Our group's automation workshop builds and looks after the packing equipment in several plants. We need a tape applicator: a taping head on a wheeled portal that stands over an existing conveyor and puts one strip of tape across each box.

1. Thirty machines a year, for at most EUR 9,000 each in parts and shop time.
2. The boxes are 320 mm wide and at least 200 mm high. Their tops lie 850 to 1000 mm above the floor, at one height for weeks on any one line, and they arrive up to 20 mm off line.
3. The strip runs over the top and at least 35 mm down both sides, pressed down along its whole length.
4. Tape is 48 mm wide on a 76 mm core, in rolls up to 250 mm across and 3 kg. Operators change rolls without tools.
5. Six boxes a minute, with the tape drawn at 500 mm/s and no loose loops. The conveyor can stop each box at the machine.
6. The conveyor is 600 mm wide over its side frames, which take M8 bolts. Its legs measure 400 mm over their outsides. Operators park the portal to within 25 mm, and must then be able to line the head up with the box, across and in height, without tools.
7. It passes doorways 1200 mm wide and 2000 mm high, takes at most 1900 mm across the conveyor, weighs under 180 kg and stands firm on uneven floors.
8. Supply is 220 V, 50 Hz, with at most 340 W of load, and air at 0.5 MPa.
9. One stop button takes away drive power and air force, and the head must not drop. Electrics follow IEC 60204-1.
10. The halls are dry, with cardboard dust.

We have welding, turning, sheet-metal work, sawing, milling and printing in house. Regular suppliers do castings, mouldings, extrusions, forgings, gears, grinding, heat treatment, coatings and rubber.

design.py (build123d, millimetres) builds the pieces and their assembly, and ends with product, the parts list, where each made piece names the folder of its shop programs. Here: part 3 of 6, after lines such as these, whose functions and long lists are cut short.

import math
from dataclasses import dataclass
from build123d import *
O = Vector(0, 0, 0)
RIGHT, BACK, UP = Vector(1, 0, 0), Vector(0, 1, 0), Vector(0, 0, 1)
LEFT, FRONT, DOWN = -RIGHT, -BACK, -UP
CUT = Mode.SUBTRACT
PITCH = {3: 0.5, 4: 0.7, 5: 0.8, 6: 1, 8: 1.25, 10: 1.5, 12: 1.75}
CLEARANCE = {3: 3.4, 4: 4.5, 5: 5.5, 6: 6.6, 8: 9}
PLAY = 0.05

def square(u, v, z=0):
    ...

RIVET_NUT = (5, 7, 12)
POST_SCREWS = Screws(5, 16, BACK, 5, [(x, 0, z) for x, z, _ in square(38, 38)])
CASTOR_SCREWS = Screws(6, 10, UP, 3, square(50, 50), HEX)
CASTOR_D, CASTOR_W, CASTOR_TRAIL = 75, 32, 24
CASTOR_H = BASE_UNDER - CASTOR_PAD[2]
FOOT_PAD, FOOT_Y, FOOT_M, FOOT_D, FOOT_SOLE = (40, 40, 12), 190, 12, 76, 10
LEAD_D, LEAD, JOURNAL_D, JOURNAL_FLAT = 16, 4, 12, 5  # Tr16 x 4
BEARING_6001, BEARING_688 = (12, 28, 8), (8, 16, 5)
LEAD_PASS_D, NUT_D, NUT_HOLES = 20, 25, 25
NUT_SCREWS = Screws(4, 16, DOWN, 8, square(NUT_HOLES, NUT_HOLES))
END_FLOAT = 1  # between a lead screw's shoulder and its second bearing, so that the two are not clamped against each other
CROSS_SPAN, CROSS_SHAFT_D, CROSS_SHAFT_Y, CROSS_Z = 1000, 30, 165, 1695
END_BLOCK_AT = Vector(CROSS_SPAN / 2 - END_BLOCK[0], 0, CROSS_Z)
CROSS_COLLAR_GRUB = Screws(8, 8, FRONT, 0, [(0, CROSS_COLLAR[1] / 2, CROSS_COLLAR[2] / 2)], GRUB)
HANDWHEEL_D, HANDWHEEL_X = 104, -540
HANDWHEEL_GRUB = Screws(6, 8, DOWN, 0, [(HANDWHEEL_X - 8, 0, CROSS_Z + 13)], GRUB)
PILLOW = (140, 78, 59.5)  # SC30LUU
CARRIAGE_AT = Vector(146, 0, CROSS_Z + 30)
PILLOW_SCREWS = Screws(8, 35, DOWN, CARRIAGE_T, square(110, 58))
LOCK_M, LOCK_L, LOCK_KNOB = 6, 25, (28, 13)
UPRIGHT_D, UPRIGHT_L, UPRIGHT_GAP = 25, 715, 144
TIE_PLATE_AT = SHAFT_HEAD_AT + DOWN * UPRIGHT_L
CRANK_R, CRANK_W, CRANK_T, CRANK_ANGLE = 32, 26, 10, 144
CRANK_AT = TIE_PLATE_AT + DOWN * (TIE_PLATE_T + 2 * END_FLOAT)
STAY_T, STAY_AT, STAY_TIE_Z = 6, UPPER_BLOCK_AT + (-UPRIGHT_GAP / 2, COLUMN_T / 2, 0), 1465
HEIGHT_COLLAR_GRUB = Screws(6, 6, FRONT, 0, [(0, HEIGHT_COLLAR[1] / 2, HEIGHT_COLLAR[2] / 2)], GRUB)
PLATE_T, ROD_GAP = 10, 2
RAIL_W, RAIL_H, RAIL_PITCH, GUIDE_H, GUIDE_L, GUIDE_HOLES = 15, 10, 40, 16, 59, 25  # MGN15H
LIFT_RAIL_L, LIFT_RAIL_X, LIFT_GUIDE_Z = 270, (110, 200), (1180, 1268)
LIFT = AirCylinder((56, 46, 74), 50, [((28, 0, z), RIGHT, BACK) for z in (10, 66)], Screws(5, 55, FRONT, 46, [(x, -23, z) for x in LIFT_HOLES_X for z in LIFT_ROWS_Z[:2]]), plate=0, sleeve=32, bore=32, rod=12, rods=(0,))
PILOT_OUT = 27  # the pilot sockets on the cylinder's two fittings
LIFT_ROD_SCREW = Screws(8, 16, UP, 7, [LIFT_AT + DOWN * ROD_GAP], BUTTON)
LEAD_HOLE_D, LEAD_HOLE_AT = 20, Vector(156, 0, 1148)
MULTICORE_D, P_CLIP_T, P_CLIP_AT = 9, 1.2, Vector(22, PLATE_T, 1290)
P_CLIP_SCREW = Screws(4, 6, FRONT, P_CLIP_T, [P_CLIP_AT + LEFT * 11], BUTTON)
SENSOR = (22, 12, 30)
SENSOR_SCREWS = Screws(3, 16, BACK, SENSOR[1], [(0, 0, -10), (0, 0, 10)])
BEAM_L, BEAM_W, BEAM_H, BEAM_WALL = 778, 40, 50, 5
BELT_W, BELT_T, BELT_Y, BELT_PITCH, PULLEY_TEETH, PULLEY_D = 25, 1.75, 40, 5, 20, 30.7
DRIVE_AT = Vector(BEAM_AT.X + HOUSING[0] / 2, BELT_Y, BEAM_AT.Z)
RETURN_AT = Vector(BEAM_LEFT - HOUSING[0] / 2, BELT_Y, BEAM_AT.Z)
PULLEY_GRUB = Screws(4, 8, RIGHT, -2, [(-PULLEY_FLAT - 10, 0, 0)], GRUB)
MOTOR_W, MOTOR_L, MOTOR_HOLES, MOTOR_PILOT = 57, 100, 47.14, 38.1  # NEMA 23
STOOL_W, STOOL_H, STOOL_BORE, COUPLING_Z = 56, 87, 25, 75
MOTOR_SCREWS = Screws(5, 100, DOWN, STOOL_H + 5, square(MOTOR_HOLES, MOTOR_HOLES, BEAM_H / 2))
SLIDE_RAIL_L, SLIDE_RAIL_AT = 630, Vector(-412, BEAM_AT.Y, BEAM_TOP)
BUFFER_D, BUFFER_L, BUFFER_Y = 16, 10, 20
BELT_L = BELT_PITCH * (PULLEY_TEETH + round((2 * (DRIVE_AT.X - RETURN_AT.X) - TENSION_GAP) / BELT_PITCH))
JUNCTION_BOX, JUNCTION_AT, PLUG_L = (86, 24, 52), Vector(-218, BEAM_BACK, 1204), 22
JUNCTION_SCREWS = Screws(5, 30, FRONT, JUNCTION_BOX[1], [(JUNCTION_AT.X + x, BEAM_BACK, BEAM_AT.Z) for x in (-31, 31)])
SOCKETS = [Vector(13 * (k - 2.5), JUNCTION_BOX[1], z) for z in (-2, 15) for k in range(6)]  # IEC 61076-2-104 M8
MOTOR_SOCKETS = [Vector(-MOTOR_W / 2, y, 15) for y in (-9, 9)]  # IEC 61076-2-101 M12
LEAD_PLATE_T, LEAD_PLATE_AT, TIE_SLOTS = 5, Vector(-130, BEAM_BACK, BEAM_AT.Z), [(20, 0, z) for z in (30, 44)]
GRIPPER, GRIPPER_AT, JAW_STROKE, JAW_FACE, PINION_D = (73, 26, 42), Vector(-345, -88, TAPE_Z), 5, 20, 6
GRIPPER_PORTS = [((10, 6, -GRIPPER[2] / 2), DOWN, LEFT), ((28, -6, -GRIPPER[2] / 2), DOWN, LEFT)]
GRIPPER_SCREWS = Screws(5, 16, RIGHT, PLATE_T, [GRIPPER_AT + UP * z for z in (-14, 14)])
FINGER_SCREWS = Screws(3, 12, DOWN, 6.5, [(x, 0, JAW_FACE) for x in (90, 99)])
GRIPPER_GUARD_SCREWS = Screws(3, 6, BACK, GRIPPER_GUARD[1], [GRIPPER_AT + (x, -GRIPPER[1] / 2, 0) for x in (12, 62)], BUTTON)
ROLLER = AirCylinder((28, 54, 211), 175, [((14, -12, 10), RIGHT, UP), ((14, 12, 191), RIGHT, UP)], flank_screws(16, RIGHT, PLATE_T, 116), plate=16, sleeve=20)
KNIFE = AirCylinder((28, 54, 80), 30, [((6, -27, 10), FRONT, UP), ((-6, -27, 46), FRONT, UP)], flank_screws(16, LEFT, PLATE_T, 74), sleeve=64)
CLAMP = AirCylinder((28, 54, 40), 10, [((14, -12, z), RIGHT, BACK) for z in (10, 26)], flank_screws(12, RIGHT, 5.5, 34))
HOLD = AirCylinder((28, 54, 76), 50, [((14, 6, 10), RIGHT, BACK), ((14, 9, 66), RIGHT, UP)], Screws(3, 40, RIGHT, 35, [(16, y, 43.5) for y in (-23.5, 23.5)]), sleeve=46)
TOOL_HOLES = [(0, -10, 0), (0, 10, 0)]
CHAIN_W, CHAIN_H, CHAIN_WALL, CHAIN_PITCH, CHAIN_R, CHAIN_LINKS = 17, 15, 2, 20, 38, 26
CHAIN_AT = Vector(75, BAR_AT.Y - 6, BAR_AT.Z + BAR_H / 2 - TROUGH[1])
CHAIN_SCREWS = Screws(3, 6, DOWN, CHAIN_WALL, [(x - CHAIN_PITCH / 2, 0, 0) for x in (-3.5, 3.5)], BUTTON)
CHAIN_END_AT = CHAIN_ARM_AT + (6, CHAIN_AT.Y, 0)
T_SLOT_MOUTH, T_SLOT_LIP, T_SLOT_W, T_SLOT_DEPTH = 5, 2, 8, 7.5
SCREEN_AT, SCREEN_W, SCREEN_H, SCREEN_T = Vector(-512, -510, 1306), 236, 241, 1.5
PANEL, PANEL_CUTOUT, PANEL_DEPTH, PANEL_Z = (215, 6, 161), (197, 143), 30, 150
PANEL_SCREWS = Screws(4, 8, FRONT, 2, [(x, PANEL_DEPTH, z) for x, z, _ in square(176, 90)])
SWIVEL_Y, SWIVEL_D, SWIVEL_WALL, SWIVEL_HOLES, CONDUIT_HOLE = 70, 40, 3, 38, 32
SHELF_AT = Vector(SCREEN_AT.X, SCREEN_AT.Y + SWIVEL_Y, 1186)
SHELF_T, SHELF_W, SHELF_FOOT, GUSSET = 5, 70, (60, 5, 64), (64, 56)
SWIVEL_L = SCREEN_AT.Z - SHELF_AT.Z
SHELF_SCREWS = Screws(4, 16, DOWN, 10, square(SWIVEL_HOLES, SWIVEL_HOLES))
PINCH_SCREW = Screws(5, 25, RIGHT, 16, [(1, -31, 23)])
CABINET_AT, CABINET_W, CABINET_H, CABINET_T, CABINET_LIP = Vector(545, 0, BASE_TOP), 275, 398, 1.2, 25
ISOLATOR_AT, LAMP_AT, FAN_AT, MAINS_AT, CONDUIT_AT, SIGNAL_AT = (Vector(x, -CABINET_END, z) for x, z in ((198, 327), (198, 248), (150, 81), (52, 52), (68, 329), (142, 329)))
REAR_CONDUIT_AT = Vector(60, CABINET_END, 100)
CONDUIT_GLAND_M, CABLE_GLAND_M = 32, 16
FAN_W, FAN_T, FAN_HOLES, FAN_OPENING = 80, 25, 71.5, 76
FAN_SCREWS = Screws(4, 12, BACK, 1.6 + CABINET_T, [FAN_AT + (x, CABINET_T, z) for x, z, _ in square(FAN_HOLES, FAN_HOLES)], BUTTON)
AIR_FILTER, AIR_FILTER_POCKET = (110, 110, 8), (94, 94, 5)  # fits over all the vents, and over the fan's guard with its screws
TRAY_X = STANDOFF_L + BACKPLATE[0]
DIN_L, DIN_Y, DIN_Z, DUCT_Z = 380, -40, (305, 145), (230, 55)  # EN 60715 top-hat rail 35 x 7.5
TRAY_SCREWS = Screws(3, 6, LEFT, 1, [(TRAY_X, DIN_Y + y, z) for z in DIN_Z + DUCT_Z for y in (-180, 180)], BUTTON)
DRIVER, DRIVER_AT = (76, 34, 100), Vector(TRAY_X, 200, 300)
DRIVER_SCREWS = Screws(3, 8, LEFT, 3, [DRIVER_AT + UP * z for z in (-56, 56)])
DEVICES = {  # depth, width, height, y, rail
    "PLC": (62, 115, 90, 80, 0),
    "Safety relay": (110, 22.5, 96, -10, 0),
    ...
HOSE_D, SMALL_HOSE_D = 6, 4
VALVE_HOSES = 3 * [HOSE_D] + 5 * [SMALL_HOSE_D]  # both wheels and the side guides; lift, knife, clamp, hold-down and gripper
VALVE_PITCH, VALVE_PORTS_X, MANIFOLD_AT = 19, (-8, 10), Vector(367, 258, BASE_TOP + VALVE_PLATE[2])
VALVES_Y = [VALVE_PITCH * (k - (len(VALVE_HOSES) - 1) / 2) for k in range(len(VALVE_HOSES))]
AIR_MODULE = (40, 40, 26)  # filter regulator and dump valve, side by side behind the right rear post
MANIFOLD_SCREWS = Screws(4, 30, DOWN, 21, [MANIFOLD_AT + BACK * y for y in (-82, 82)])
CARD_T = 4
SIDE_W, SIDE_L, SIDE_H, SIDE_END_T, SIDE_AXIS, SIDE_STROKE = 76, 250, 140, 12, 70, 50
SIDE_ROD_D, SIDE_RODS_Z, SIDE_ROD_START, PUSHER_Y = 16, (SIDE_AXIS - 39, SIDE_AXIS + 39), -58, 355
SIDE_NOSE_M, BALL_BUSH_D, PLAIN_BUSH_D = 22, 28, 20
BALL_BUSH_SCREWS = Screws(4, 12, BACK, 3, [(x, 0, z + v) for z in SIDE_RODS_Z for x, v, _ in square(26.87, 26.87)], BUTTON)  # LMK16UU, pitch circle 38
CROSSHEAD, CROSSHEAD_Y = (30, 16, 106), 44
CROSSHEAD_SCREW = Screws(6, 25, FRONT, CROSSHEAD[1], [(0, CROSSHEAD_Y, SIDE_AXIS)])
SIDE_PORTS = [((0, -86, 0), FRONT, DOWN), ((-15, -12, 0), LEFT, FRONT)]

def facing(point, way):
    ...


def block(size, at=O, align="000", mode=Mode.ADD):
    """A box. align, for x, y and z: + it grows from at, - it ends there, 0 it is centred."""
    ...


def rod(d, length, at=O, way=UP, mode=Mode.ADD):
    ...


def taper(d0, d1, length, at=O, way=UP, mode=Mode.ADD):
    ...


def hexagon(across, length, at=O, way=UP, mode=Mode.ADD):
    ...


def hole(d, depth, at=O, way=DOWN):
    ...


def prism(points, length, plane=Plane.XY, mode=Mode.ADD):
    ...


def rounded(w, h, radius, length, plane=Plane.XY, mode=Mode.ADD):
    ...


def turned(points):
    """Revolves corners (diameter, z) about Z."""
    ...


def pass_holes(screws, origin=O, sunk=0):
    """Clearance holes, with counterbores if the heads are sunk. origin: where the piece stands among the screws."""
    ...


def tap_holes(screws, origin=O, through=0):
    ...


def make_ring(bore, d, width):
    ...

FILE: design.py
# ================================================================ bought units: running gear and guides
def make_castor_plate():
    with BuildPart() as plate:
        rounded(66, 66, 6, 3, Plane.XY.offset(-3))
        turned([(0, -3), (48, -3), (48, -7), (20, -7), (20, -10), (28, -10), (28, -12), (0, -12)])
        pass_holes(CASTOR_SCREWS)
    return plate.part


def make_castor_fork():
    axle, half = Vector(CASTOR_TRAIL, 0, CASTOR_D / 2 - CASTOR_H), CASTOR_W / 2 + 0.5
    with BuildPart() as fork:
        prism([(-16, -13), (axle.X - 8, axle.Z - 11, 8), (axle.X + 17, axle.Z - 11, 8), (17, -13)], 2 * half + 5, Plane.XZ.offset(-half - 2.5))
        block((120, 2 * half, 80), DOWN * 16, "00-", CUT)
        turned([(20.1, -7), (48, -7), (48, -13), (28.1, -13), (28.1, -9.95), (20.1, -9.95)])
        rod(10, 2 * half + 22, axle + FRONT * (half + 14), BACK)
        for way in (FRONT, BACK):
            hexagon(16, 7, axle + way * (half + 2.5), way)
    return fork.part


def make_castor_wheel():
    with BuildPart() as wheel:
        Cylinder(CASTOR_D / 2, CASTOR_W)
        fillet(wheel.edges().filter_by(GeomType.CIRCLE), 7)
        Torus(CASTOR_D / 2 + 1, 2.5, mode=CUT)
        Hole(5 + PLAY)
        for z in (-CASTOR_W / 2, CASTOR_W / 2 - 3):
            add(Pos(0, 0, z) * make_ring(28, 54, 3), mode=CUT)
    return wheel.part


def make_foot():
    with BuildPart() as foot:
        turned([(0, 0), (FOOT_D - 6, 0), (FOOT_D - 6, 4), (24, 22), (FOOT_M, 22), (FOOT_M, 115), (0, 115)])
        hexagon(18, 9, UP * 22)
    return foot.part


def make_foot_sole():
    with BuildPart() as sole:
        rod(FOOT_D, FOOT_SOLE)
        fillet(sole.edges().filter_by(GeomType.CIRCLE), 2)
    return sole.part


def make_pillow_block():
    length, width, height = PILLOW
    with BuildPart() as pillow:
        half = [(width / 2, 0), (width / 2, -16), (width / 2 - 1.5, -17.5), (width / 2 - 1.5, -46), (width / 2 - 12, -height)]
        prism(half + [(-y, z) for y, z in half[::-1]], length, Plane.YZ.offset(-length / 2))
        hole(CROSS_SHAFT_D + PLAY, length, (-length / 2, 0, CROSS_Z - CARRIAGE_AT.Z), RIGHT)
        hole(6, 8, (0, -width / 2, CROSS_Z - CARRIAGE_AT.Z), BACK)
        tap_holes(PILLOW_SCREWS, through=18)
    return pillow.part


def make_cross_screw():
    end = HANDWHEEL_X - 26
    with BuildPart() as screw:
        rod(LEAD_D, 2 * END_BLOCK_AT.X - END_FLOAT, LEFT * END_BLOCK_AT.X, RIGHT)
        rod(JOURNAL_D, END_BLOCK_AT.X + 10 - end, RIGHT * end, RIGHT)
        block((26, JOURNAL_D, 2), (end, 0, JOURNAL_FLAT), "+0+", CUT)
    return screw.part


def make_height_screw():
    end = CRANK_AT.Z - CRANK_T - TIE_PLATE_AT.Z
    with BuildPart() as screw:
        rod(LEAD_D, UPRIGHT_L - BEARING_6001[2] - END_FLOAT, UP * END_FLOAT)
        rod(JOURNAL_D, UPRIGHT_L + 17 - end, UP * end)
        with Locations(Rot(0, 0, CRANK_ANGLE)):
            block((2, JOURNAL_D, CRANK_T), (-JOURNAL_FLAT, 0, end), "-0+", CUT)
    return screw.part


def make_lead_nut():
    with BuildPart() as nut:
        rod(NUT_D - PLAY, 30, DOWN * 15)
        rod(44, NUT_SCREWS.grip)
        Hole(LEAD_D / 2 + PLAY)
        pass_holes(NUT_SCREWS)
    return nut.part


def make_handwheel():
    with BuildPart() as wheel:
        add(Pos(0, 0, 20) * make_ring(HANDWHEEL_D - 20, HANDWHEEL_D, 24))
        fillet(wheel.edges().filter_by(GeomType.CIRCLE), 4)
        rod(26, 30)
        with PolarLocations(0, 3, start_angle=90):
            block((HANDWHEEL_D / 2 - 6, 14, 6), UP * 24, "+0+")
        Hole(JOURNAL_D / 2)
        hole(HANDWHEEL_GRUB.m, 14, UP * 8, BACK)
    return wheel.part


def make_crank_handle():
    with BuildPart() as handle:
        rod(21, 40, O, DOWN)
        fillet(handle.edges().sort_by(Axis.Z)[0], 3)
        rod(6, 9)
    return handle.part


def make_lock_knob():
    """Stands on its brass tip."""
    d, height = LOCK_KNOB
    with BuildPart() as knob:
        with BuildSketch(Plane.XY.offset(LOCK_L)):
            Circle(d / 2)
            with PolarLocations(d / 2 + 2, 6):
                Circle(5, mode=CUT)
        extrude(amount=height)
        turned([(0, 0), (LOCK_M - 1.5, 0), (LOCK_M, 1), (LOCK_M, LOCK_L), (0, LOCK_L)])
    return knob.part


def rail_section(play):
    half = [(RAIL_W / 2 + play, 0), (RAIL_W / 2 + play, 5), (RAIL_W / 2 - 1.5 + play, 6.5), (RAIL_W / 2 + play, 8), (RAIL_W / 2 + play, RAIL_H + play)]
    return half + [(-y, z) for y, z in half[::-1]]


def make_rail(length):
    with BuildPart() as rail:
        prism(rail_section(0), length, Plane.YZ.offset(-length / 2))
        with Locations(UP * RAIL_H), GridLocations(RAIL_PITCH, 0, length // RAIL_PITCH + 1, 1):
            CounterBoreHole(1.75, 3, 4.5)
    return rail.part


def make_rail_block():
    with BuildPart() as runner:
        block((GUIDE_L, 32, 12), UP * GUIDE_H, "00-")
        prism(rail_section(PLAY), GUIDE_L, Plane.YZ.offset(-GUIDE_L / 2), CUT)
        for p in square(GUIDE_HOLES, GUIDE_HOLES, GUIDE_H):
            hole(3, 5, p)
    return runner.part


def make_ball_bush():
    with BuildPart() as bush:
        rounded(37, 37, 4, 6, Plane.XZ)
        rod(BALL_BUSH_D - 0.02, 31, O, BACK)
        hole(SIDE_ROD_D + PLAY, 37, FRONT * 6, BACK)
        pass_holes(BALL_BUSH_SCREWS, UP * SIDE_RODS_Z[0], sunk=3)
    return bush.part


def make_plain_bush():
    d = PLAIN_BUSH_D + 0.04
    with BuildPart() as bush:
        turned([(SIDE_ROD_D + PLAY, -2), (24, -2), (24, 0), (d, 0), (d, SIDE_END_T), (SIDE_ROD_D + PLAY, SIDE_END_T)])
    return bush.part


# ================================================================ bought units: drives
def make_motor():
    with BuildPart() as motor:
        rounded(MOTOR_W, MOTOR_W, 4, MOTOR_L)
        for x, y, _ in square(MOTOR_W, MOTOR_W):
            rounded(21, 21, 5, MOTOR_L, Plane((x, y, 5)), CUT)
        rod(MOTOR_PILOT, 1.6, O, DOWN)
        hole(8 + PLAY, 80, DOWN * 1.6, UP)
        hole(30.4, 60.1, UP * 7.95, UP)
        for p in MOTOR_SOCKETS:
            hole(12, 10, p, RIGHT)
        pass_holes(MOTOR_SCREWS, UP * (BEAM_H / 2 + STOOL_H))
    return motor.part


def make_motor_rotor():
    with BuildPart() as rotor:
        rod(8, 98, DOWN * 21)
        rod(30, 60, UP * 8)
    return rotor.part


def make_coupling():
    with BuildPart() as coupling:
        add(make_ring(8, 20, 30))
        for z in (0, 20):
            block((10, 1, 10), UP * z, "+0+", CUT)
    return coupling.part


def make_pulley():
    with BuildPart() as pulley:
        with BuildSketch():
            Circle(PULLEY_D / 2)
            with PolarLocations(PULLEY_D / 2 - 0.5, PULLEY_TEETH):
                Circle(1.6, mode=CUT)
        extrude(amount=BELT_W / 2 + 0.5, both=True)
        for way in (UP, DOWN):
            rod(35, 1, way * (BELT_W / 2 + 0.5), way)
        Hole(BEARING_688[0] / 2)
        hole(PULLEY_GRUB.m, PULLEY_D, O, LEFT)
    return pulley.part


def make_belt():
    with BuildPart() as belt:
        with BuildSketch():
            SlotCenterToCenter(DRIVE_AT.X - RETURN_AT.X, PULLEY_D + 2 * BELT_T)
            SlotCenterToCenter(DRIVE_AT.X - RETURN_AT.X, PULLEY_D, mode=CUT)
        extrude(amount=BELT_W / 2, both=True)
    return belt.part


def make_buffer():
    with BuildPart() as buffer:
        rod(BUFFER_D, BUFFER_L)
        rod(4, 6, O, DOWN)
    return buffer.part


def air_ports(ports, depth):
    for point, out, _ in ports:
        hole(5, 5, point, -out)
        hole(2, depth, point, -out)


def make_cylinder(kind, bolted_through=False):
    with BuildPart() as body:
        rounded(*kind.size[:2], 2, kind.size[2])
        for y in kind.rods:
            hole(kind.bore, kind.stroke + 10, (0, y, 8), UP)
            hole(kind.rod + PLAY, 8, (0, y, 0), UP)
        if kind.sleeve:
            hole(kind.rod - 2 + PLAY, kind.size[2], (0, kind.rods[0], 8), UP)
        block((3, 3, kind.size[2]), (kind.size[0] / 2, -kind.size[1] / 2 + 8, 0), "00+", CUT)  # groove for the reed switches
        air_ports(kind.ports, 14)
        if bolted_through:
            pass_holes(kind.screws)
        else:
            tap_holes(kind.screws, through=8)
    return body.part


def make_piston(kind):
    """Pistons, rods, tool plate and the tail rod with its stroke nut and lock nut, drawn back."""
    top, nuts_at, lock_nut = 8 + kind.stroke, Vector(0, kind.rods[0], kind.size[2] + kind.stroke), 7
    with BuildPart() as piston:
        for y in kind.rods:
            rod(kind.rod, ROD_GAP + top, (0, y, -ROD_GAP))
            rod(kind.bore - PLAY, 10, (0, y, top))
        if kind.plate:
            block((kind.size[0] - 4, kind.size[1] - 2, kind.plate), DOWN * ROD_GAP, "00-")
            for p in TOOL_HOLES:
                hole(4, 9.5, DOWN * (ROD_GAP + kind.plate) + p, UP)
        else:
            hole(LIFT_ROD_SCREW.m, 13, DOWN * ROD_GAP, UP)
        if kind.sleeve:
            rod(kind.rod - 2, kind.size[2] + kind.sleeve + kind.bore - 20, (0, kind.rods[0], top))
            hexagon(kind.bore - 6, kind.sleeve - lock_nut - 1, nuts_at)
            hexagon(kind.bore - 6, lock_nut, nuts_at + UP * (kind.sleeve - lock_nut))
    return piston.part


def make_gripper():
    with BuildPart() as body:
        block(GRIPPER, align="+00")
        block((10, 18, 52), RIGHT * GRIPPER[0], "+00")
        for z in (-15, 15):
            block((5, 12, 18), (GRIPPER[0] + 2, 0, z), "+00", CUT)
            block((5, 8, 18), (GRIPPER[0] + 6, 0, z), "+00", CUT)
        block((3, 12, 48), RIGHT * (GRIPPER[0] + 2), "-00", CUT)
        hole(3 + PLAY, 11, RIGHT * (GRIPPER[0] - 5), RIGHT)
        hole(20, 28, RIGHT * 8, RIGHT)
        air_ports(GRIPPER_PORTS, 16)
        tap_holes(GRIPPER_SCREWS, GRIPPER_AT, through=8)
        tap_holes(GRIPPER_GUARD_SCREWS, GRIPPER_AT, through=5.5)
    return body.part


def make_jaw():
    with BuildPart() as jaw:
        block((5 - 2 * PLAY, 12 - 2 * PLAY, 13), (GRIPPER[0] + 2 + PLAY, 0, 11), "+0+")
        block((25, 8 - 2 * PLAY, 9), (GRIPPER[0] + 5, 0, JAW_FACE), "+0-")
        block((5, 2.8, 13), (GRIPPER[0] - 0.5, PINION_D / 2 + PLAY, 11), "+++")
        block((2, 2.8, 32), (GRIPPER[0] - 0.5, PINION_D / 2 + PLAY, 24), "++-")  # its rack
        tap_holes(FINGER_SCREWS, through=9)
    return jaw.part


def make_jaw_pinion():
    with BuildPart() as pinion:
        rod(PINION_D, 3 - 2 * PLAY, RIGHT * (GRIPPER[0] - 1 + PLAY), RIGHT)
        rod(3, 10, RIGHT * (GRIPPER[0] - 4.5), RIGHT)
    return pinion.part


def make_side_cylinder():
    with BuildPart() as body:
        rod(30, 78, O, FRONT)
        hexagon(22, 8, FRONT * 78, FRONT)
        rod(SIDE_NOSE_M, 16, O, BACK)
        hole(25, SIDE_STROKE + 10, FRONT * 16, FRONT)
        hole(10 + PLAY, 32, FRONT * 16, BACK)
        air_ports(SIDE_PORTS[:1], 11)
        air_ports(SIDE_PORTS[1:], 8.5)
        hole(1.6, 6, (-7.5, -12, 0), FRONT)
    return body.part


def make_side_piston():
    with BuildPart() as piston:
        rod(25 - PLAY, 10, FRONT * (16 + SIDE_STROKE), FRONT)
        rod(10, CROSSHEAD_Y + 16 + SIDE_STROKE, BACK * CROSSHEAD_Y, FRONT)
        tap_holes(CROSSHEAD_SCREW, UP * SIDE_AXIS, through=12)
    return piston.part


def make_elbow(tube):
    with BuildPart() as elbow:
        rod(5, 4, O, DOWN)
        hexagon(8, 5)
        rod(10, 12, UP * 5)
        rod(tube + 3.6, 16, UP * 11, RIGHT)
        hole(tube, 8, (16, 0, 11), LEFT)
        hole(2, 15, DOWN * 4, UP)
        hole(2.4, 10, (-1.5, 0, 11), RIGHT)
    return elbow.part


def make_branch_elbow(way):
    """An elbow with a second swivelling socket on top, for the pilot tube."""
    with BuildPart() as elbow:
        add(make_elbow(SMALL_HOSE_D))
        rod(12, 16, UP * 17)
        rod(SMALL_HOSE_D + 3.6, 16, UP * PILOT_OUT, way)
        hole(SMALL_HOSE_D, 8, UP * PILOT_OUT + way * 16, -way)
    return elbow.part


def make_check_valve():
    """Air leaves the cylinder only while the pilot has pressure."""
    return make_branch_elbow(BACK)


def make_slot_nut():
    with BuildPart() as nut:
        block((3.5, 12, T_SLOT_W - 0.4), align="+00")
        hole(HOLD.screws.m, 4, O, RIGHT)
    return nut.part


def make_manifold():
    with BuildPart() as manifold:
        block((44, 176, MANIFOLD_SCREWS.grip), align="00+")
        for y, tube in zip(VALVES_Y, VALVE_HOSES):
            block((58, VALVE_PITCH - 1, 28), (-3, y, MANIFOLD_SCREWS.grip), "00+")
            for x in VALVE_PORTS_X:
                rod(12, 14, (x, y, 49))
                hole(tube, 10, (x, y, 63))
        pass_holes(MANIFOLD_SCREWS, MANIFOLD_AT)
    return manifold.part


def make_regulator():
    with BuildPart() as unit:
        block((54, 5, 54), align="0-0")
        block((22, 20, 22), align="0-0")
        block(AIR_MODULE, FRONT * 40)
        rod(28, 85, FRONT * 40, DOWN)
        rod(28, 55, FRONT * 40)
        rod(40, 18, FRONT * 60, FRONT)
        for way in (LEFT, RIGHT):
            hole(8, 12, FRONT * 40 - way * 20, way)
        pass_holes(POST_SCREWS)
    return unit.part


def make_dump_valve():
    """Coil on top, silencer in front, outlet below."""
    with BuildPart() as valve:
        block(AIR_MODULE)
        block((22, 30, 60), align="00+")
        rod(16, 50, O, FRONT)
        hole(8, 12, DOWN * AIR_MODULE[2] / 2, UP)
    return valve.part


# ================================================================ bought units: controls
def make_chain(links):
    """Links that lie straight, open between their cross bars."""
    inside = CHAIN_W - 3 * CHAIN_WALL
    with BuildPart() as chain:
        block((links * CHAIN_PITCH, CHAIN_W, CHAIN_H), align="-0+")
        block((links * CHAIN_PITCH, inside, CHAIN_H - 2 * CHAIN_WALL), UP * CHAIN_WALL, "-0+", CUT)
        with GridLocations(CHAIN_PITCH, 0, links, 1):
            block((CHAIN_PITCH - 6, inside, CHAIN_H), (-links * CHAIN_PITCH / 2, 0, CHAIN_WALL), "00+", CUT)
        pass_holes(CHAIN_SCREWS)
    return chain.part


def make_junction_box():
    with BuildPart() as box:
        rounded(JUNCTION_BOX[0], JUNCTION_BOX[2], 2, JUNCTION_BOX[1], Plane.XZ.offset(-JUNCTION_BOX[1]))
        for p in SOCKETS:
            hole(8, 8, p, FRONT)
        for x in (-31, 31):  # the heads of its lid's screws
            add(facing((x, 0, 17), BACK) * make_ring(7, 9, 4), mode=CUT)
            hexagon(3, 2, (x, 0, 17), BACK, CUT)
        pass_holes(JUNCTION_SCREWS, JUNCTION_AT)
    return box.part


def make_lead_plug():
    with BuildPart() as plug:
        turned([(0, -6), (8, -6), (8, 0), (10, 0), (10, 10), (6, PLUG_L), (0, PLUG_L)])
    return plug.part


def make_motor_plug():
    with BuildPart() as plug:
        turned([(0, -8), (12, -8), (12, 0), (15, 0), (15, 18), (0, 18)])
        rod(10, 14, UP * 11, RIGHT)
    return plug.part


def make_p_clip():
    d = MULTICORE_D + 2 * P_CLIP_T
    with BuildPart() as clip:
        rod(d, 10, (0, d / 2, -5))
        block((16, P_CLIP_T, 10), align="-+0")
        hole(MULTICORE_D, 10, (0, d / 2, 5))
        pass_holes(P_CLIP_SCREW, P_CLIP_AT)
    return clip.part


def make_sensor():
    with BuildPart() as sensor:
        rounded(SENSOR[0], SENSOR[2], 2, SENSOR[1], Plane.XZ)
        pass_holes(SENSOR_SCREWS)
    return sensor.part


def make_tube_clamp():
    with BuildPart() as clamp:
        turned([(SWIVEL_D, 0), (70, 0), (70, 10), (66, 10), (66, 35), (64, 36), (SWIVEL_D, 36)])
        rod(11, 30, LEFT * PINCH_SCREW.grip + PINCH_SCREW.mouths[0], RIGHT)
        block((2, 50, 36), align="0-+", mode=CUT)
        pass_holes(PINCH_SCREW, sunk=12)
        tap_holes(PINCH_SCREW, through=20)
        pass_holes(SHELF_SCREWS, sunk=26)
    return clamp.part


def make_shelf_bush():
    d, bore = CONDUIT_HOLE + PLAY, CONDUIT_HOLE - 3
    with BuildPart() as bush:
        turned([(bore + 2, -2), (d + 4, -2), (d + 4, 0), (d, 0), (d, SHELF_T + 3), (bore, SHELF_T + 3), (bore, 0)])
    return bush.part


def make_mains_plug():
    with BuildPart() as plug:
        rounded(34, 30, 8, 22, Plane.YZ.offset(18))
        taper(11, 16, 18, O, RIGHT)
        for y, z in ((-7, -4), (7, -4), (0, 8)):
            block((18, 1.5, 6.4), (40, y, z), "+00")
    return plug.part


def make_swivel_tube():
    return make_ring(SWIVEL_D - 2 * SWIVEL_WALL, SWIVEL_D, SWIVEL_L)


def make_touch_panel():
    with BuildPart() as panel:
        rounded(PANEL[0], PANEL[2], 3, PANEL[1], Plane.XZ)
        chamfer(panel.faces().sort_by(Axis.Y)[0].edges(), 1.5)
        block((PANEL_CUTOUT[0] - 1, PANEL_DEPTH, PANEL_CUTOUT[1] - 1), align="0+0")
        block((152, 2, 87), FRONT * PANEL[1], "0+0", CUT)
        tap_holes(PANEL_SCREWS, through=8)
    return panel.part


def make_display():
    with BuildPart() as display:
        block((152, 1.5, 87), FRONT * (PANEL[1] - 2), "0-0")
    return display.part


def make_panel_clip():
    with BuildPart() as clip:
        block((24, 2, 14), LEFT * 6, "++0")
        block((4, PANEL_DEPTH - SCREEN_T, 14), RIGHT * 18, "--0")
        hole(CLEARANCE[PANEL_SCREWS.m], 2, O, BACK)
    return clip.part


def make_bezel(d):
    with BuildPart() as bezel:
        turned([(0, -16), (22, -16), (22, 0), (d, 0), (d, 7), (d - 3, 10), (0, 10)])
    return bezel.part


def make_lens():
    with BuildPart() as lens:
        rod(23, 4, UP * 10)
        fillet(lens.edges().sort_by(Axis.Z)[-1], 2)
    return lens.part


def make_mushroom():
    with BuildPart() as head:
        rod(40, 12, UP * 18)
        fillet(head.edges().sort_by(Axis.Z)[-1], 6)
        rod(22, 8, UP * 10)
    return head.part


def make_contact_block(width):
    """It screws on the neck of its button, lamp or switch, from behind the sheet."""
    with BuildPart() as contacts:
        block((width, width, 42), align="00-")
        hole(22, 18)
    return contacts.part


def make_isolator():
    with BuildPart() as plate:
        rounded(68, 68, 6, 10)
        taper(62, 58, 14, UP * 10)
        rod(22, 16, O, DOWN)
    return plate.part


def make_isolator_knob():
    with BuildPart() as knob:
        rod(52, 6, UP * 24)
        rounded(12, 50, 5, 16, Plane.XY.offset(30))
    return knob.part


def make_gland(m, across, length, bore):
    with BuildPart() as gland:
        rod(m, 8, O, DOWN)
        hexagon(across, 3.5)
        turned([(0, 3.5), (across - 4, 3.5), (across - 4, 5.5), (across + 2, 5.5), (across + 2, length - 6), (across - 4, length), (0, length)])
        Hole(bore / 2)
    return gland.part


def make_signal_socket():
    with BuildPart() as socket:
        rod(CABLE_GLAND_M, 8, O, DOWN)
        hexagon(19, 4)
        rod(15, 10)
        hole(12, 8, UP * 10)
    return socket.part


def make_air_filter():
    """A mat in a frame that is glued to the cabinet's sheet."""
    with BuildPart() as mat:
        rounded(*AIR_FILTER[:2], 4, AIR_FILTER[2])
        block(AIR_FILTER_POCKET, align="00+", mode=CUT)
    return mat.part


def make_fan():
    with BuildPart() as fan:
        rounded(FAN_W, FAN_W, 4, FAN_T)
        hole(FAN_OPENING, FAN_T, O, UP)
        with PolarLocations(0, 2, angular_range=180):
            block((FAN_W - 2, 4, 3), UP * FAN_T, "00-")
        turned([(0, 6), (8, 6), (8, 8), (4, 8), (4, 21), (32, 21), (32, FAN_T), (0, FAN_T)])
        for p in square(FAN_HOLES, FAN_HOLES):
            hole(FAN_SCREWS.m, FAN_T, p, UP)
    return fan.part


def make_impeller():
    with BuildPart() as impeller:
        turned([(0, 2), (32, 2), (32, 20.95), (4.1, 20.95), (4.1, 8.05), (8.1, 8.05), (8.1, 5.95), (0, 5.95)])
        with Locations(UP * 11), PolarLocations(25, 7):
            Box(22, 18, 1.2, rotation=(45, 0, 0))
    return impeller.part


def make_fan_guard():
    with BuildPart() as guard:
        with BuildSketch():
            for d in range(FAN_OPENING, 10, -14):
                Circle(d / 2)
                Circle(d / 2 - 1.6, mode=CUT)
            for angle in (45, -45):
                Rectangle(FAN_HOLES * math.sqrt(2), 1.6, rotation=angle)
            with GridLocations(FAN_HOLES, FAN_HOLES, 2, 2):
                Circle(4.2)
                Circle(CLEARANCE[FAN_SCREWS.m] / 2, mode=CUT)
        extrude(amount=1.6)
    return guard.part


def make_din_rail():
    half = [(0, 13.5), (6.5, 13.5), (6.5, 17.5), (7.5, 17.5), (7.5, 12.5), (1, 12.5)]
    with BuildPart() as rail:
        prism(half + [(x, -z) for x, z in half[::-1]], DIN_L, Plane.XZ.offset(-DIN_L / 2))
        pass_holes(TRAY_SCREWS, Vector(TRAY_X, DIN_Y, DIN_Z[0]))
    return rail.part


def make_duct():
    with BuildPart() as duct:
        block((40, DIN_L, 30), align="+00")
        block((40, DIN_L, 27), RIGHT, "+00", CUT)
        with GridLocations(0, 20, 1, 17):
            block((40, 8, 30), RIGHT * 8, "+00", CUT)
        pass_holes(TRAY_SCREWS, Vector(TRAY_X, DIN_Y, DUCT_Z[0]))
    return duct.part


def make_device(name):
    """A housing that clips over the top-hat rail, with a terminal step above and below."""
    depth, width, height = DEVICES[name][:3]
    with BuildPart() as device:
        block((depth - 16, width, height), RIGHT * 4.5, "+00")
        block((depth, width, 0.55 * height), RIGHT * 4.5, "+00")
        block((7.5, width, 34), align="+00", mode=CUT)
        block((1, width, 35), RIGHT * 6.5, "+00", CUT)
    return device.part


def make_driver():
    with BuildPart() as driver:
        block((DRIVER_SCREWS.grip, DRIVER[1], DRIVER[2] + 20), align="+00")
        block(DRIVER, align="+00")
        pass_holes(DRIVER_SCREWS, DRIVER_AT)
    return driver.part


def make_card(corners):
    with BuildPart() as card:
        prism([(x - corners[0][0], y - corners[0][1]) for x, y in corners], CARD_T)
    return card.part


# ================================================================ parts list
STEEL, SHEET, STAINLESS, SHAFTING, FREE_CUTTING = "mild steel S235", "steel DC01", "stainless steel 304", "hardened shaft steel", "stainless steel 303"
ALUMINIUM, EXTRUDED, ACETAL, TOOL_STEEL = "aluminium 6061-T6", "aluminium 6063-T6", "acetal (POM)", "tool steel O1"
WHITE = "#e3e8ef paint"
MADE = {
    (STEEL, WHITE): ["Cross tube", "Outer tube", "Inner tube", "Post", "Top rail", "Middle rail", "Top pad", "Castor pad", "Foot pad", "Shelf", "Shelf foot", "Shelf gusset"],
    (SHEET, WHITE): ["Screen shell", "Screen side", "Screen cover", "Cabinet shell", "Cabinet roof", "Cabinet floor", "Cabinet door"],
    ("galvanised steel DX51D", "zinc steel"): ["Backplate"],
    (ALUMINIUM, "aluminium"): [
        "End block", "Carriage plate", "Nut bracket", "Shaft head", "Tie plate", "Crank", "Upper block", "Lower block", "Rail plate", "Lift lug", "Main plate", "Reel hub", "Idler",
        "Sensor strip", "Beam block", "Strap", "Motor stool", "Stop block", "Slide plate", "Belt clamp", "Lead plate", "Hold guard", "Gripper arm", "Press bracket", "Follow bracket",
        "Knife base", "Knife leg", "Blade holder", "Left arm", "Right arm", "Hold pad", "Swivel tube", "Cylinder plate", "Bush plate", "Deck", "Guide top", "Guide mount", "Guide rib",
        "Crosshead", "Pusher", "Belt keeper", "Hold yoke", "Lock block", "Conduit stay", "Clamp pad", "Stripper"],
    (ALUMINIUM, "dark grey paint"): ["Anvil"],
    (ALUMINIUM, "black anodised"): ["Drive housing", "Return housing", "Saddle", "Wheel core", "Belt tensioner"],
    (EXTRUDED, "aluminium"): ["Beam", "Front bar"],
    (SHAFTING, "chrome"): ["Cross shaft", "Upright shaft", "Guide rod"],
    (STAINLESS, "stainless steel"): ["Reel flange", "Drag disc", "Gripper guard", "Fork", "Knife guard", "Chain arm"],
    (FREE_CUTTING, "stainless steel"): ["Reel spindle", "Idler pin", "Drive shaft", "Return shaft", "Wheel axle", "Hold stem"],
    ("phosphor bronze", "nickel"): ["Long bush", "Short bush"],
    ("aluminium 7075-T6", "black anodised"): ["Upper finger"],
    ("aluminium 7075-T6", "dark grey paint"): ["Lower finger"],
    (TOOL_STEEL, "steel"): ["Blade"],
    ("spring steel", "steel"): ["Drag spring"],
    ("stainless spring steel 301", "stainless steel"): ["Core spring"],
    (ACETAL, "white plastic"): ["Pusher nose"],
    ("phenolic laminate", "#d9793c plastic"): ["Valve plate"],
    ("rubber NBR", "black rubber"): ["Tyre", "Finger pad", "Clamp facing"],
    ("felt", "grey felt"): ["Felt washer"],
}


def bought(name, finish, material, grams, *threads):
    return {"bought": name, "finish": finish, "material": material, "grams": grams, "threads": [t for some in threads for t in some]}


def thread(m, start, way, length, male=False, pitch=None):
    return [{"male": male, "d": m, "pitch": pitch or PITCH[m], "from": Vector(start), "to": Vector(start) + way * length}]


def threads(screws, length, origin=O):
    return [t for p in screws.mouths for t in thread(screws.m, Vector(p) - origin, screws.way, length)]


def port_threads(ports):
    return [t for point, out, _ in ports for t in thread(5, point, -out, 5)]


def twin_rod(name, kind, grams, rod_grams):
    sold_as = f"twin-rod air cylinder 16 x {kind.stroke} with reed switches"
    mounting = [] if kind is HOLD else threads(kind.screws, 8)
    tool = [thread(4, DOWN * (ROD_GAP + kind.plate) + p, UP, 9.5) for p in TOOL_HOLES]
    return {f"{name} cylinder": bought(sold_as, "aluminium", "aluminium", grams, port_threads(kind.ports), mounting),
            f"{name} piston": bought(sold_as, "stainless steel", "stainless steel", rod_grams, *tool)}


CASTOR, FOOT = "swivel castor 75 with nylon wheel, 100 kg", "levelling foot M12 x 100 with rubber sole"
CROSS_SET, HEIGHT_SET = (f"lead screw Tr16x4 x {length} with machined ends and bronze flange nut" for length in (1031, 756))
LIFT_GUIDE, SLIDE_GUIDE = (f"linear guide MGN15H, rail {length} with two blocks" for length in (LIFT_RAIL_L, SLIDE_RAIL_L))
LIFT_UNIT, SIDE_UNIT = "compact air cylinder 32 x 50, adjustable, with rubber cushions and reed switches", "short round air cylinder 25 x 50, M22 x 1.5 nose, tapped rod end, with reed switches"
MOTOR, GRIPPER_UNIT = "stepper motor NEMA 23, 48 V 4 A, 2 N m, with encoder", "parallel gripper with air cylinder 20, jaws coupled by rack and pinion"
TOUCH_PANEL, FAN, ISOLATOR = "touch panel 7 inch 24 V 9 W", "fan 80 x 25, 24 V 2 W", "rotary isolator switch 2-pole 250 V 20 A"
START, STOP_BUTTON, LAMP = "push button 22, green, 24 V", "emergency stop button 22, two NC contacts, 24 V", "pilot lamp 22, amber LED, 24 V 0.5 W"
AIR_UNIT = "air service unit G1/4: lockable shut-off, filter regulator with gauge, 3/2 soft-start and dump valve 24 V 2.5 W with pressure switch"
NECK, NECK_NUT = thread(22, O, DOWN, 16, True, 1.5), thread(22, O, DOWN, 18, False, 1.5)
BLOCK_THREADS = [thread(3, p, DOWN, 5) for p in square(GUIDE_HOLES, GUIDE_HOLES, GUIDE_H)]
BOUGHT = {
    "Castor plate": bought(CASTOR, "zinc steel", "steel", 90),
    "Castor fork": bought(CASTOR, "zinc steel", "steel", 120),
    "Castor wheel": bought(CASTOR, "#dcdcc0 plastic", "PA6", 90),
    "Foot": bought(FOOT, "zinc steel", "steel", 170, thread(FOOT_M, UP * 31, UP, 84, True)),
    "Foot sole": bought(FOOT, "#d8641e plastic", "rubber", 50),
    "Foot nut": {"bought": "ISO4035 M12"},
    "Rivet nut": bought("flush rivet nut M5, knurled", "zinc steel", "steel", 2, thread(RIVET_NUT[0], O, UP, RIVET_NUT[2])),
    "Pillow block": bought("linear ball bearing block SC30LUU", "aluminium", "aluminium", 1430, threads(PILLOW_SCREWS, 18)),
    "Cross screw": bought(CROSS_SET, "blackened steel", "steel", 1250),
    "Cross nut": bought(CROSS_SET, "bronze", "bronze", 140),
    "Height screw": bought(HEIGHT_SET, "blackened steel", "steel", 920, thread(JOURNAL_D, UP * (UPRIGHT_L - 2), UP, 19, True)),
    "Height nut": bought(HEIGHT_SET, "bronze", "bronze", 140),
    "Lock nut": {"bought": "ISO7040 M12"},
    "Drag nut": {"bought": "ISO7040 M12"},
    "Cross collar": bought("shaft collar 30", "stainless steel", "steel", 115, threads(CROSS_COLLAR_GRUB, 8)),
    "Height collar": bought("shaft collar 16", "stainless steel", "steel", 38, threads(HEIGHT_COLLAR_GRUB, 6)),
    "Handwheel": bought("three-spoke handwheel 104, bore 12", "#45484d plastic", "bakelite", 190, thread(6, (0, JOURNAL_D / 2, 8), BACK, 7)),
    **{f"{use} lock": bought("star knob screw 28, M6 x 25, brass tip", "black plastic", "steel", 14, thread(LOCK_M, O, UP, LOCK_L, True)) for use in ("Cross", "Height")},
    "Crank handle": bought("revolving handle 21 x 40, M6", "black plastic", "bakelite", 30, thread(6, O, UP, 9, True)),
    **{f"{use} {ring} ring": {"bought": f"BEARING {size}"} for ring in ("inner", "outer")
       for use, size in (("Cross", 6001), ("Height", 6001), ("Reel", 6001), ("Idler", 688), ("Wheel", 688))},
    **{f"Pulley {ring} ring": bought("flanged ball bearing F688ZZ", "steel", "steel", 2) for ring in ("inner", "outer")},
    "Idler clip": {"bought": "DIN6799 6"},
    "Pulley clip": {"bought": "DIN6799 6"},
    "Dowel": {"bought": "ISO2338 4x8"},
    "Draw nut": {"bought": "ISO4032 M4"},
    "Tape roll": {**bought("roll of tape 48 wide on a 76 core", "#c9c8dc plastic", "card", 350), "prop": True},
    "Lift rail": bought(LIFT_GUIDE, "steel", "steel", 235),
    "Lift runner": bought(LIFT_GUIDE, "steel", "steel", 90, *BLOCK_THREADS),
    "Slide rail": bought(SLIDE_GUIDE, "steel", "steel", 665),
    "Slide runner": bought(SLIDE_GUIDE, "steel", "steel", 90, *BLOCK_THREADS),
    "Lift cylinder": bought(LIFT_UNIT, "aluminium", "aluminium", 360, port_threads(LIFT.ports)),
    "Lift piston": bought(LIFT_UNIT, "zinc steel", "steel", 290, thread(8, DOWN * ROD_GAP, UP, 13)),
    **twin_rod("Roller", ROLLER, 550, 270), **twin_rod("Knife", KNIFE, 230, 130), **twin_rod("Clamp", CLAMP, 130, 60), **twin_rod("Hold", HOLD, 220, 140),
    "Gripper": bought(GRIPPER_UNIT, "aluminium", "aluminium", 200, port_threads(GRIPPER_PORTS), threads(GRIPPER_SCREWS, 8, GRIPPER_AT), threads(GRIPPER_GUARD_SCREWS, 5.5, GRIPPER_AT)),
    **{f"{side} jaw": bought(GRIPPER_UNIT, "stainless steel", "stainless steel", 20, threads(FINGER_SCREWS, 9)) for side in ("Upper", "Lower")},
    "Jaw pinion": bought(GRIPPER_UNIT, "steel", "steel", 1),

    "Side cylinder": bought(SIDE_UNIT, "stainless steel", "stainless steel", 190, port_threads(SIDE_PORTS), thread(SIDE_NOSE_M, O, BACK, 16, True, 1.5)),
    "Side piston": bought(SIDE_UNIT, "chrome", "steel", 80, threads(CROSSHEAD_SCREW, 12, UP * SIDE_AXIS)),
    **{f"{use} elbow": bought(f"push-in elbow M5 x {tube} with flow control", finish, "brass", 7, thread(5, O, DOWN, 4, True)) for use, tube, finish in (
        ("Roller", HOSE_D, "white plastic"), ("Knife", SMALL_HOSE_D, "white plastic"), ("Clamp", SMALL_HOSE_D, "white plastic"),
        ("Gripper", SMALL_HOSE_D, "grey plastic"), ("Hold", SMALL_HOSE_D, "black plastic"), ("Side", HOSE_D, "#4a62b8 plastic"))},
    "Check valve": bought("pilot-operated check valve M5 x 4 with flow control and hand release", "nickel", "brass", 20, thread(5, O, DOWN, 4, True)),
    "Lift elbow": bought("push-in branch elbow M5 x 4 with flow control", "white plastic", "brass", 12, thread(5, O, DOWN, 4, True)),
    "Ball bush": bought("flanged linear ball bearing LMK16UU", "steel", "steel", 125),
    "Plain bush": bought("flanged sintered bronze bush 16 x 20 x 14", "bronze", "sintered bronze", 13),
    "Slot nut": bought("T-slot nut M3", "zinc steel", "steel", 2, thread(3, O, RIGHT, 3.5)),
    "Motor": bought(MOTOR, "black paint", "steel", 900, *[thread(12, p, RIGHT, 10, pitch=1) for p in MOTOR_SOCKETS]),
    "Motor rotor": bought(MOTOR, "steel", "steel", 330),
    "Coupling": bought("clamp coupling 20 x 30, bores 8", "aluminium", "aluminium", 22),
    "Pulley": bought("timing pulley HTD 5M, 20 teeth, for a 25 belt", "aluminium", "aluminium", 45, thread(4, LEFT * 4, LEFT, 9.3)),
    "Belt": bought(f"timing belt HTD 5M x 25, steel cord, cut to {BELT_L}", "black rubber", "TPU", 170),
    "Buffer": bought("polyurethane buffer 16 x 10, M4", "#d98a3c plastic", "TPU", 4, thread(4, O, DOWN, 6, True)),
    "Beam nut": {"bought": "ISO4032 M6"},
    "Home sensor": bought("photoelectric sensor 24 V 0.5 W", "#3c96dc plastic", "ABS", 20),
    "Tape sensor": bought("photoelectric sensor 24 V 0.5 W", "#1f4f55 plastic", "ABS", 20),
    "Sensor spacer": bought("spacer 3.2 x 6 x 9", "nickel", "brass", 2),
    "Part sensor": bought("photoelectric sensor 24 V 0.5 W", "black plastic", "ABS", 20),
    "Junction box": bought("sensor distribution box 24 V, twelve M8 sockets, moulded on its multicore", "black plastic", "PA6 V0", 170, *[thread(8, p, FRONT, 8, pitch=1) for p in SOCKETS]),
    "Lead plug": bought("keyed plug M8, moulded on its lead", "black plastic", "TPU", 4, thread(8, O, DOWN, 6, True, 1)),
    "Motor plug": bought("keyed angle plug M12, 8 A, moulded on its lead", "black plastic", "TPU", 12, thread(12, O, DOWN, 8, True, 1)),
    "P-clip": bought("cable clamp, P-clip 9", "black plastic", "PA6", 1),
    "Drag chain": bought("drag chain 11 x 11, radius 38, 47 links", "black plastic", "PA6", 120),
    "Chain end": bought("end bracket for a drag chain 11 x 11", "black plastic", "PA6", 3),
    "Tube clamp": bought("flanged tube clamp 40", "chrome", "aluminium", 220, threads(PINCH_SCREW, 14)),
    "Shelf bush": bought("cable grommet bush for a 32 hole", "black plastic", "PA6", 3),
    "Mains plug": bought("mains plug 250 V 10 A, three pins, moulded on its lead", "black plastic", "PVC", 45),
    "Screen nut": {"bought": "ISO4032 M4"},
    "Touch panel": bought(TOUCH_PANEL, "#2b3138 plastic", "PC-ABS V0", 510, threads(PANEL_SCREWS, 8)),
    "Display": bought(TOUCH_PANEL, "#4a5a72 plastic", "glass", 50),
    "Panel clip": bought("panel mounting clip", "zinc steel", "steel", 12),
    "Start button": bought(START, "chrome", "zinc", 20, NECK),
    "Start cap": bought(START, "#0c6b4a plastic", "PC", 2),
    "Stop button": bought(STOP_BUTTON, "#e0a020 plastic", "PC", 15, NECK),
    "Stop mushroom": bought(STOP_BUTTON, "#b5121b plastic", "PC", 12),
    "Start contacts": bought(START, "black plastic", "PA6 V0", 30, NECK_NUT),
    "Stop contacts": bought(STOP_BUTTON, "black plastic", "PA6 V0", 30, NECK_NUT),
    "Lamp": bought(LAMP, "black plastic", "PC", 12, NECK),
    "Lamp lens": bought(LAMP, "#d98a10 plastic", "PC", 2),
    "Lamp holder": bought("lamp holder 22 with its nut", "black plastic", "PA6 V0", 20, NECK_NUT),
    "Isolator": bought(ISOLATOR, "#e6a817 plastic", "PC V0", 50, NECK),
    "Isolator knob": bought(ISOLATOR, "#a5141b plastic", "PC V0", 20),
    "Isolator contacts": bought("switch block 2-pole 250 V 20 A", "black plastic", "PA6 V0", 110, NECK_NUT),
    "Conduit gland": bought("conduit gland M32 for 25 conduit", "black plastic", "PA6", 25, thread(CONDUIT_GLAND_M, O, DOWN, 8, True, 1.5)),
    "Conduit nut": bought("gland lock nut M32 x 1.5", "black plastic", "PA6", 6, thread(CONDUIT_GLAND_M, O, UP, 6, False, 1.5)),
    "Cable gland": {"bought": "GLAND M16", "finish": "black plastic"},
    "Cable nut": bought("gland lock nut M16 x 1.5", "black plastic", "PA6", 2, thread(CABLE_GLAND_M, O, UP, 5, False, 1.5)),
    "Signal socket": bought("panel socket M12, five pins, for an M16 hole", "black plastic", "PA6", 15, thread(CABLE_GLAND_M, O, DOWN, 8, True, 1.5)),
    "Air filter": bought("self-adhesive filter frame 110 x 110 with a mat that pulls out", "black plastic", "PA6", 40),
    "Fan": bought(FAN, "black plastic", "PBT-GF30", 55, *[thread(4, p, UP, FAN_T) for p in square(FAN_HOLES, FAN_HOLES)]),
    "Impeller": bought(FAN, "black plastic", "PBT-GF30", 25),
    "Fan guard": bought("wire fan guard 80", "chrome", "steel", 15),
    "Door nut": {"bought": "CLINCH M4"},
    "Cover nut": {"bought": "CLINCH M4"},
    "Standoff": {"bought": "STANDOFF M5x10"},
    "Earth stud": {"bought": "STUD M5x12"},
    "Earth lug": bought("ring terminal M5 on a toothed washer", "zinc steel", "copper", 1),
    "Earth nut": {"bought": "ISO4032 M5"},
    "DIN rail": bought("top-hat rail 35 x 7.5, cut to 380", "zinc steel", "steel", 125),
    "Duct": bought("slotted wire duct 30 x 40, cut to 380", "grey plastic", "PVC", 55),
    **{name: bought(f"{sold_as}, with rail clip", finish, "PC-ABS V0", grams) for name, sold_as, finish, grams in (
        ("PLC", "PLC 24 V 6 W, 32 inputs, 24 transistor outputs with pulse train", "#c8cbd0 plastic", 400),
        ("Safety relay", "safety relay 24 V 2 W, two channels", "#e6c417 plastic", 190),
        ("Contactor", "contactor 9 A, coil 24 V 3 W", "dark grey plastic", 300),
        ("Terminal strip", "20 terminal blocks 2.5 mm2 with earth and fuse terminals", "grey plastic", 160),
        ("Breaker", "circuit breaker 2-pole C6 230 V", "white plastic", 220),
        ("Mains filter", "mains filter 250 V 6 A", "zinc steel", 200),
        ("Control supply", "power supply 230 V to 24 V 100 W", "aluminium", 420),
        ("Motor supply", "power supply 230 V to 48 V 240 W", "aluminium", 1000))},
    "Driver": bought("closed-loop stepper driver 48 V 7 A peak", "black paint", "aluminium", 280),
    "Manifold": bought("valve island, eight 5/3 solenoid valves 24 V 2.5 W that exhaust in the middle, three with pressure regulators", "aluminium", "aluminium", 1400),
    "Regulator": bought(AIR_UNIT, "dark grey plastic", "aluminium", 450),
    "Dump valve": bought(AIR_UNIT, "dark grey plastic", "aluminium", 250),
    "Left card": {**bought("packing card", "#b08d68 paint", "card", 90), "prop": True},
    "Right card": {**bought("packing card", "#b08d68 paint", "card", 55), "prop": True},
}


# ================================================================ conduits, leads and air tubes
CONDUIT, HOSE, LEAD_BLACK, LEAD_GREY = "black plastic", "white plastic", "black rubber", "grey plastic"
MAINS_CORES, DC_CORES, EARTH_CORE = ("#7a4a24 plastic", "#2f6fc0 plastic"), ("#c0281e plastic", "#1b2a6b plastic"), "#7fb52a plastic"
AIR_CONDUIT_D, CONDUIT_D, SMALL_CONDUIT_D = 34.5, 25, 20  # the sixteen tubes fill 45% of the air conduit's bore of 29
WIRES_OUT, HOSES_OUT, HOSES_IN = Vector(12, 22, 1366), Vector(66, 150, 1445), Vector(282, 250, 215)  # open ends of the two conduits to the head
SIDE_CONDUITS_IN, SIDE_CONDUITS_OUT = (Vector(22, 112, 1330), Vector(-2, 112, 1330)), (Vector(-413, -364, 190), Vector(299, -170, 216))
BUNDLE = [(38, 132, 1400), "height slide", HOSES_OUT]
KNIFE_WRAP = [Vector(38, -75, 1262), Vector(28, -68, 1298), Vector(3, -42, 1329), Vector(-3, 40, 1334)]  # each pair of tubes lies in a spiral wrap
HOLD_WRAP = [Vector(-116, -144, 1250), Vector(-88, -86, 1320), Vector(-22, -74, 1328), Vector(-8, 30, 1325)]
LEAD_TIE = LEAD_PLATE_AT + (20, 11, 37)
UNDER_RAILS = [LEAD_TIE, (-70, 94, 1190), (-42, 86, 1115), (20, 32, 1086), (120, 21, 1084), (150, 24, 1110), *[LEAD_HOLE_AT + p for p in ((0, 24, -12), (0, 8, 0), (4, -6, -2))]]
CHAIN_LOW, CHAIN_HIGH = CHAIN_AT + UP * CHAIN_H / 2, CHAIN_END_AT + DOWN * CHAIN_H / 2
BAR_WRAP = [(190, -30, 1132), (182, -100, 1150), (152, -154, 1174), CHAIN_LOW + RIGHT * 50]


def on_rail(name):
    return CABINET_AT + (TRAY_X, DEVICES[name][3], DIN_Z[DEVICES[name][4]])


def cable(d, finish, *route):
    """route: points, each on the body that was named last before it."""
    stations = []
    for entry in route:
        if isinstance(entry, str):
            body = entry
        else:
            stations.append((body, Vector(entry)))
    chords = [b - a for (_, a), (_, b) in zip(stations, stations[1:])]
    ways = [a.normalized() * b.length + b.normalized() * a.length for a, b in zip(chords[:1] + chords, chords + chords[-1:])]
    return {"d": d, "finish": finish, "through": [[body, point, way.normalized()] for (body, point), way in zip(stations, ways)]}


def hose(d, body, place, port, *route):
    """An air tube, from its elbow on."""
    point, out, way = port
    return cable(d, HOSE, body, *[(place * Pos(out * 11 + way * reach + point)).position for reach in (14, 20)], *route)


def plugged(socket, d, finish, *route):
    """A lead, from its plug in the junction box on."""
    return cable(d, finish, "head", *[JUNCTION_AT + SOCKETS[socket] + BACK * (PLUG_L + reach) for reach in (0, 8)], *route)


def two_cores(colours, apart, *route):
    return [cable(2.5, colour, "frame", *[Vector(p) + apart * 3 * k for p in route]) for k, colour in enumerate(colours)]


def ducted(colours, duct, depth, *ends):
    """Two cores between two devices (name, y of the duct's slot), laid in the duct at that depth."""
    along, halves = math.copysign(8, ends[1][1] - ends[0][1]), []
    for (name, y), toward in zip(ends, (along, -along)):
        z, height = (DRIVER_AT.Z, DRIVER[2]) if name == "Driver" else (DIN_Z[DEVICES[name][4]], DEVICES[name][2])
        side, lane = math.copysign(1, z - DUCT_Z[duct]), CABINET_AT + (TRAY_X + depth, y, DUCT_Z[duct])
        halves.append([lane + UP * (z - side * height / 2 - DUCT_Z[duct]), lane + UP * side * 11, lane + UP * side * 8, lane + BACK * toward, lane + BACK * 1.5 * toward])
    return two_cores(colours, RIGHT, *halves[0], *halves[1][::-1])


def cable_tie(body, z, *corners):
    """corners: (x, y) at the height z, or (x, y, rise)."""
    points = [UP * z + corner for corner in corners]
    return cable(2, HOSE, body, *[a + (b - a).normalized() * run for a, b in zip(points, points[1:] + points[:1]) for run in (2, 4, (b - a).length - 4, (b - a).length - 2)])


def in_cabinet(*points):
    return [CABINET_AT + p for p in points]


def in_screen(*points):
    return [SCREEN_AT + p for p in points]


def to_valves(*points):
    """The last stretch of a tube on the head, into the wrapped bundle."""
    return ["head", *points, (20, 90, 1350), *BUNDLE]


def service_loop(rise):
    """A tube's way from the saddle to the head, with slack for the slide's whole travel."""
    return to_valves(*[UP * rise + p for p in ((-190, 250, 1338), (-110, 260, 1322), (-62, 110, 1320), (-18, 62, 1328))])


# Mains, 220 V 1.6 A: lead, isolator, C6 breaker, filter, both supplies.
# Earth: the lead's core has a stud of its own; from the earth terminals go wires to the door's stud, the stand, the filter and both supplies.
# 48 V 5 A, from the motor supply through the contactor to the driver (7 A peak): motor lead and encoder lead, in the rear conduit.
# 24 V 4.2 A, from the control supply through the fused terminals: PLC, safety relay, fan, lamp, and the touch panel in the front conduit.
# PLC inputs: start button (front conduit); pressure switch (dump valve's lead); home, tape and part sensors and the reed switches (junction box, its multicore in the rear conduit).
# PLC outputs: step and direction to the driver; sixteen valve coils, eight of them on at a time, by the valve lead; the conveyor's stop and release, by the signal socket.
# The lift's check valve takes its pilot air from the lowering port. Both side guides share a valve
# The stop button (front conduit, two channels) drops the safety relay, which opens the contactor and takes the 24 V off the dump valve and all coils.
# The supply is then shut and every valve vents both its chambers, so no cylinder strokes or presses; the check valve holds the head where it is.
FRONT_IN, REAR_IN, SCREEN_IN = CONDUIT_AT + BACK * 12, REAR_CONDUIT_AT + FRONT * 12, Vector(0, SWIVEL_Y, 6)
CABLES = [
    # cabinet to screen, over both stands
    cable(CONDUIT_D, CONDUIT, "frame", *in_cabinet(FRONT_IN, CONDUIT_AT + FRONT * 30), (608, -460, 575), (578, -420, 760), (556, -355, 900), (550, -345, 1080), (556, -345, 1400), (566, -340, 1570),
          (556, -332, 1650), (535, -327, 1676), (485, -320, 1680), (345, -290, 1661), (25, -290, 1637), (-295, -290, 1656), (-470, -320, 1680), (-532, -312, 1676), (-553, -308, 1652), (-553, -325, 1570), (-540, -365, 1480), (-485, -364, 1310), (-447, -375, 1205),
          (-455, -385, 1145), (-484, -415, 1124), SHELF_AT + DOWN * 15, SHELF_AT, *in_screen(SCREEN_IN)),
    # cabinet to head, and valves to head
    cable(CONDUIT_D, CONDUIT, "frame", *in_cabinet(REAR_IN, REAR_CONDUIT_AT + BACK * 30), (530, 460, 280), (440, 385, 340), (412, 285, 520), (399, 270, 700), (404, 310, 1195), (423, 400, 1435), (408, 440, 1578),
          (314, 440, 1634), "height slide", (178, 330, 1550), (74, 183, STAY_TIE_Z), "head", (0, 170, 1428), (-58, 105, 1418), WIRES_OUT + (-12, 5, 8), WIRES_OUT),
    cable(AIR_CONDUIT_D, CONDUIT, "frame", HOSES_IN, (282, 252, 130), (380, 254, 24), (520, 310, 22), (640, 400, 70), (665, 410, 260), (615, 385, 590), (560, 382, 730), (484, 382, 950), (430, 360, 1100),
          (440, 368, 1245), (454, 400, 1435), (437, 440, 1595), (329, 440, 1663), "height slide", (157, 290, 1578), (92, 175, 1520), (75, 150, STAY_TIE_Z), HOSES_OUT),
    # head to the side guides
    cable(SMALL_CONDUIT_D, CONDUIT, "head", SIDE_CONDUITS_IN[0], (22, 102, 1190), (26, 94, 1125), (46, 62, 1062), (74, 58, 1005), (63, 60, 855), "frame", (95, 50, 705), (288, 0, 519), (385, -70, 480), (290, -160, 509), (184, -190, 440), (102, -260, 380),
          (0, -390, 154), (-92, -410, 43), (-220, -410, 12), (-340, -400, 43), (-402, -385, 135), SIDE_CONDUITS_OUT[0]),
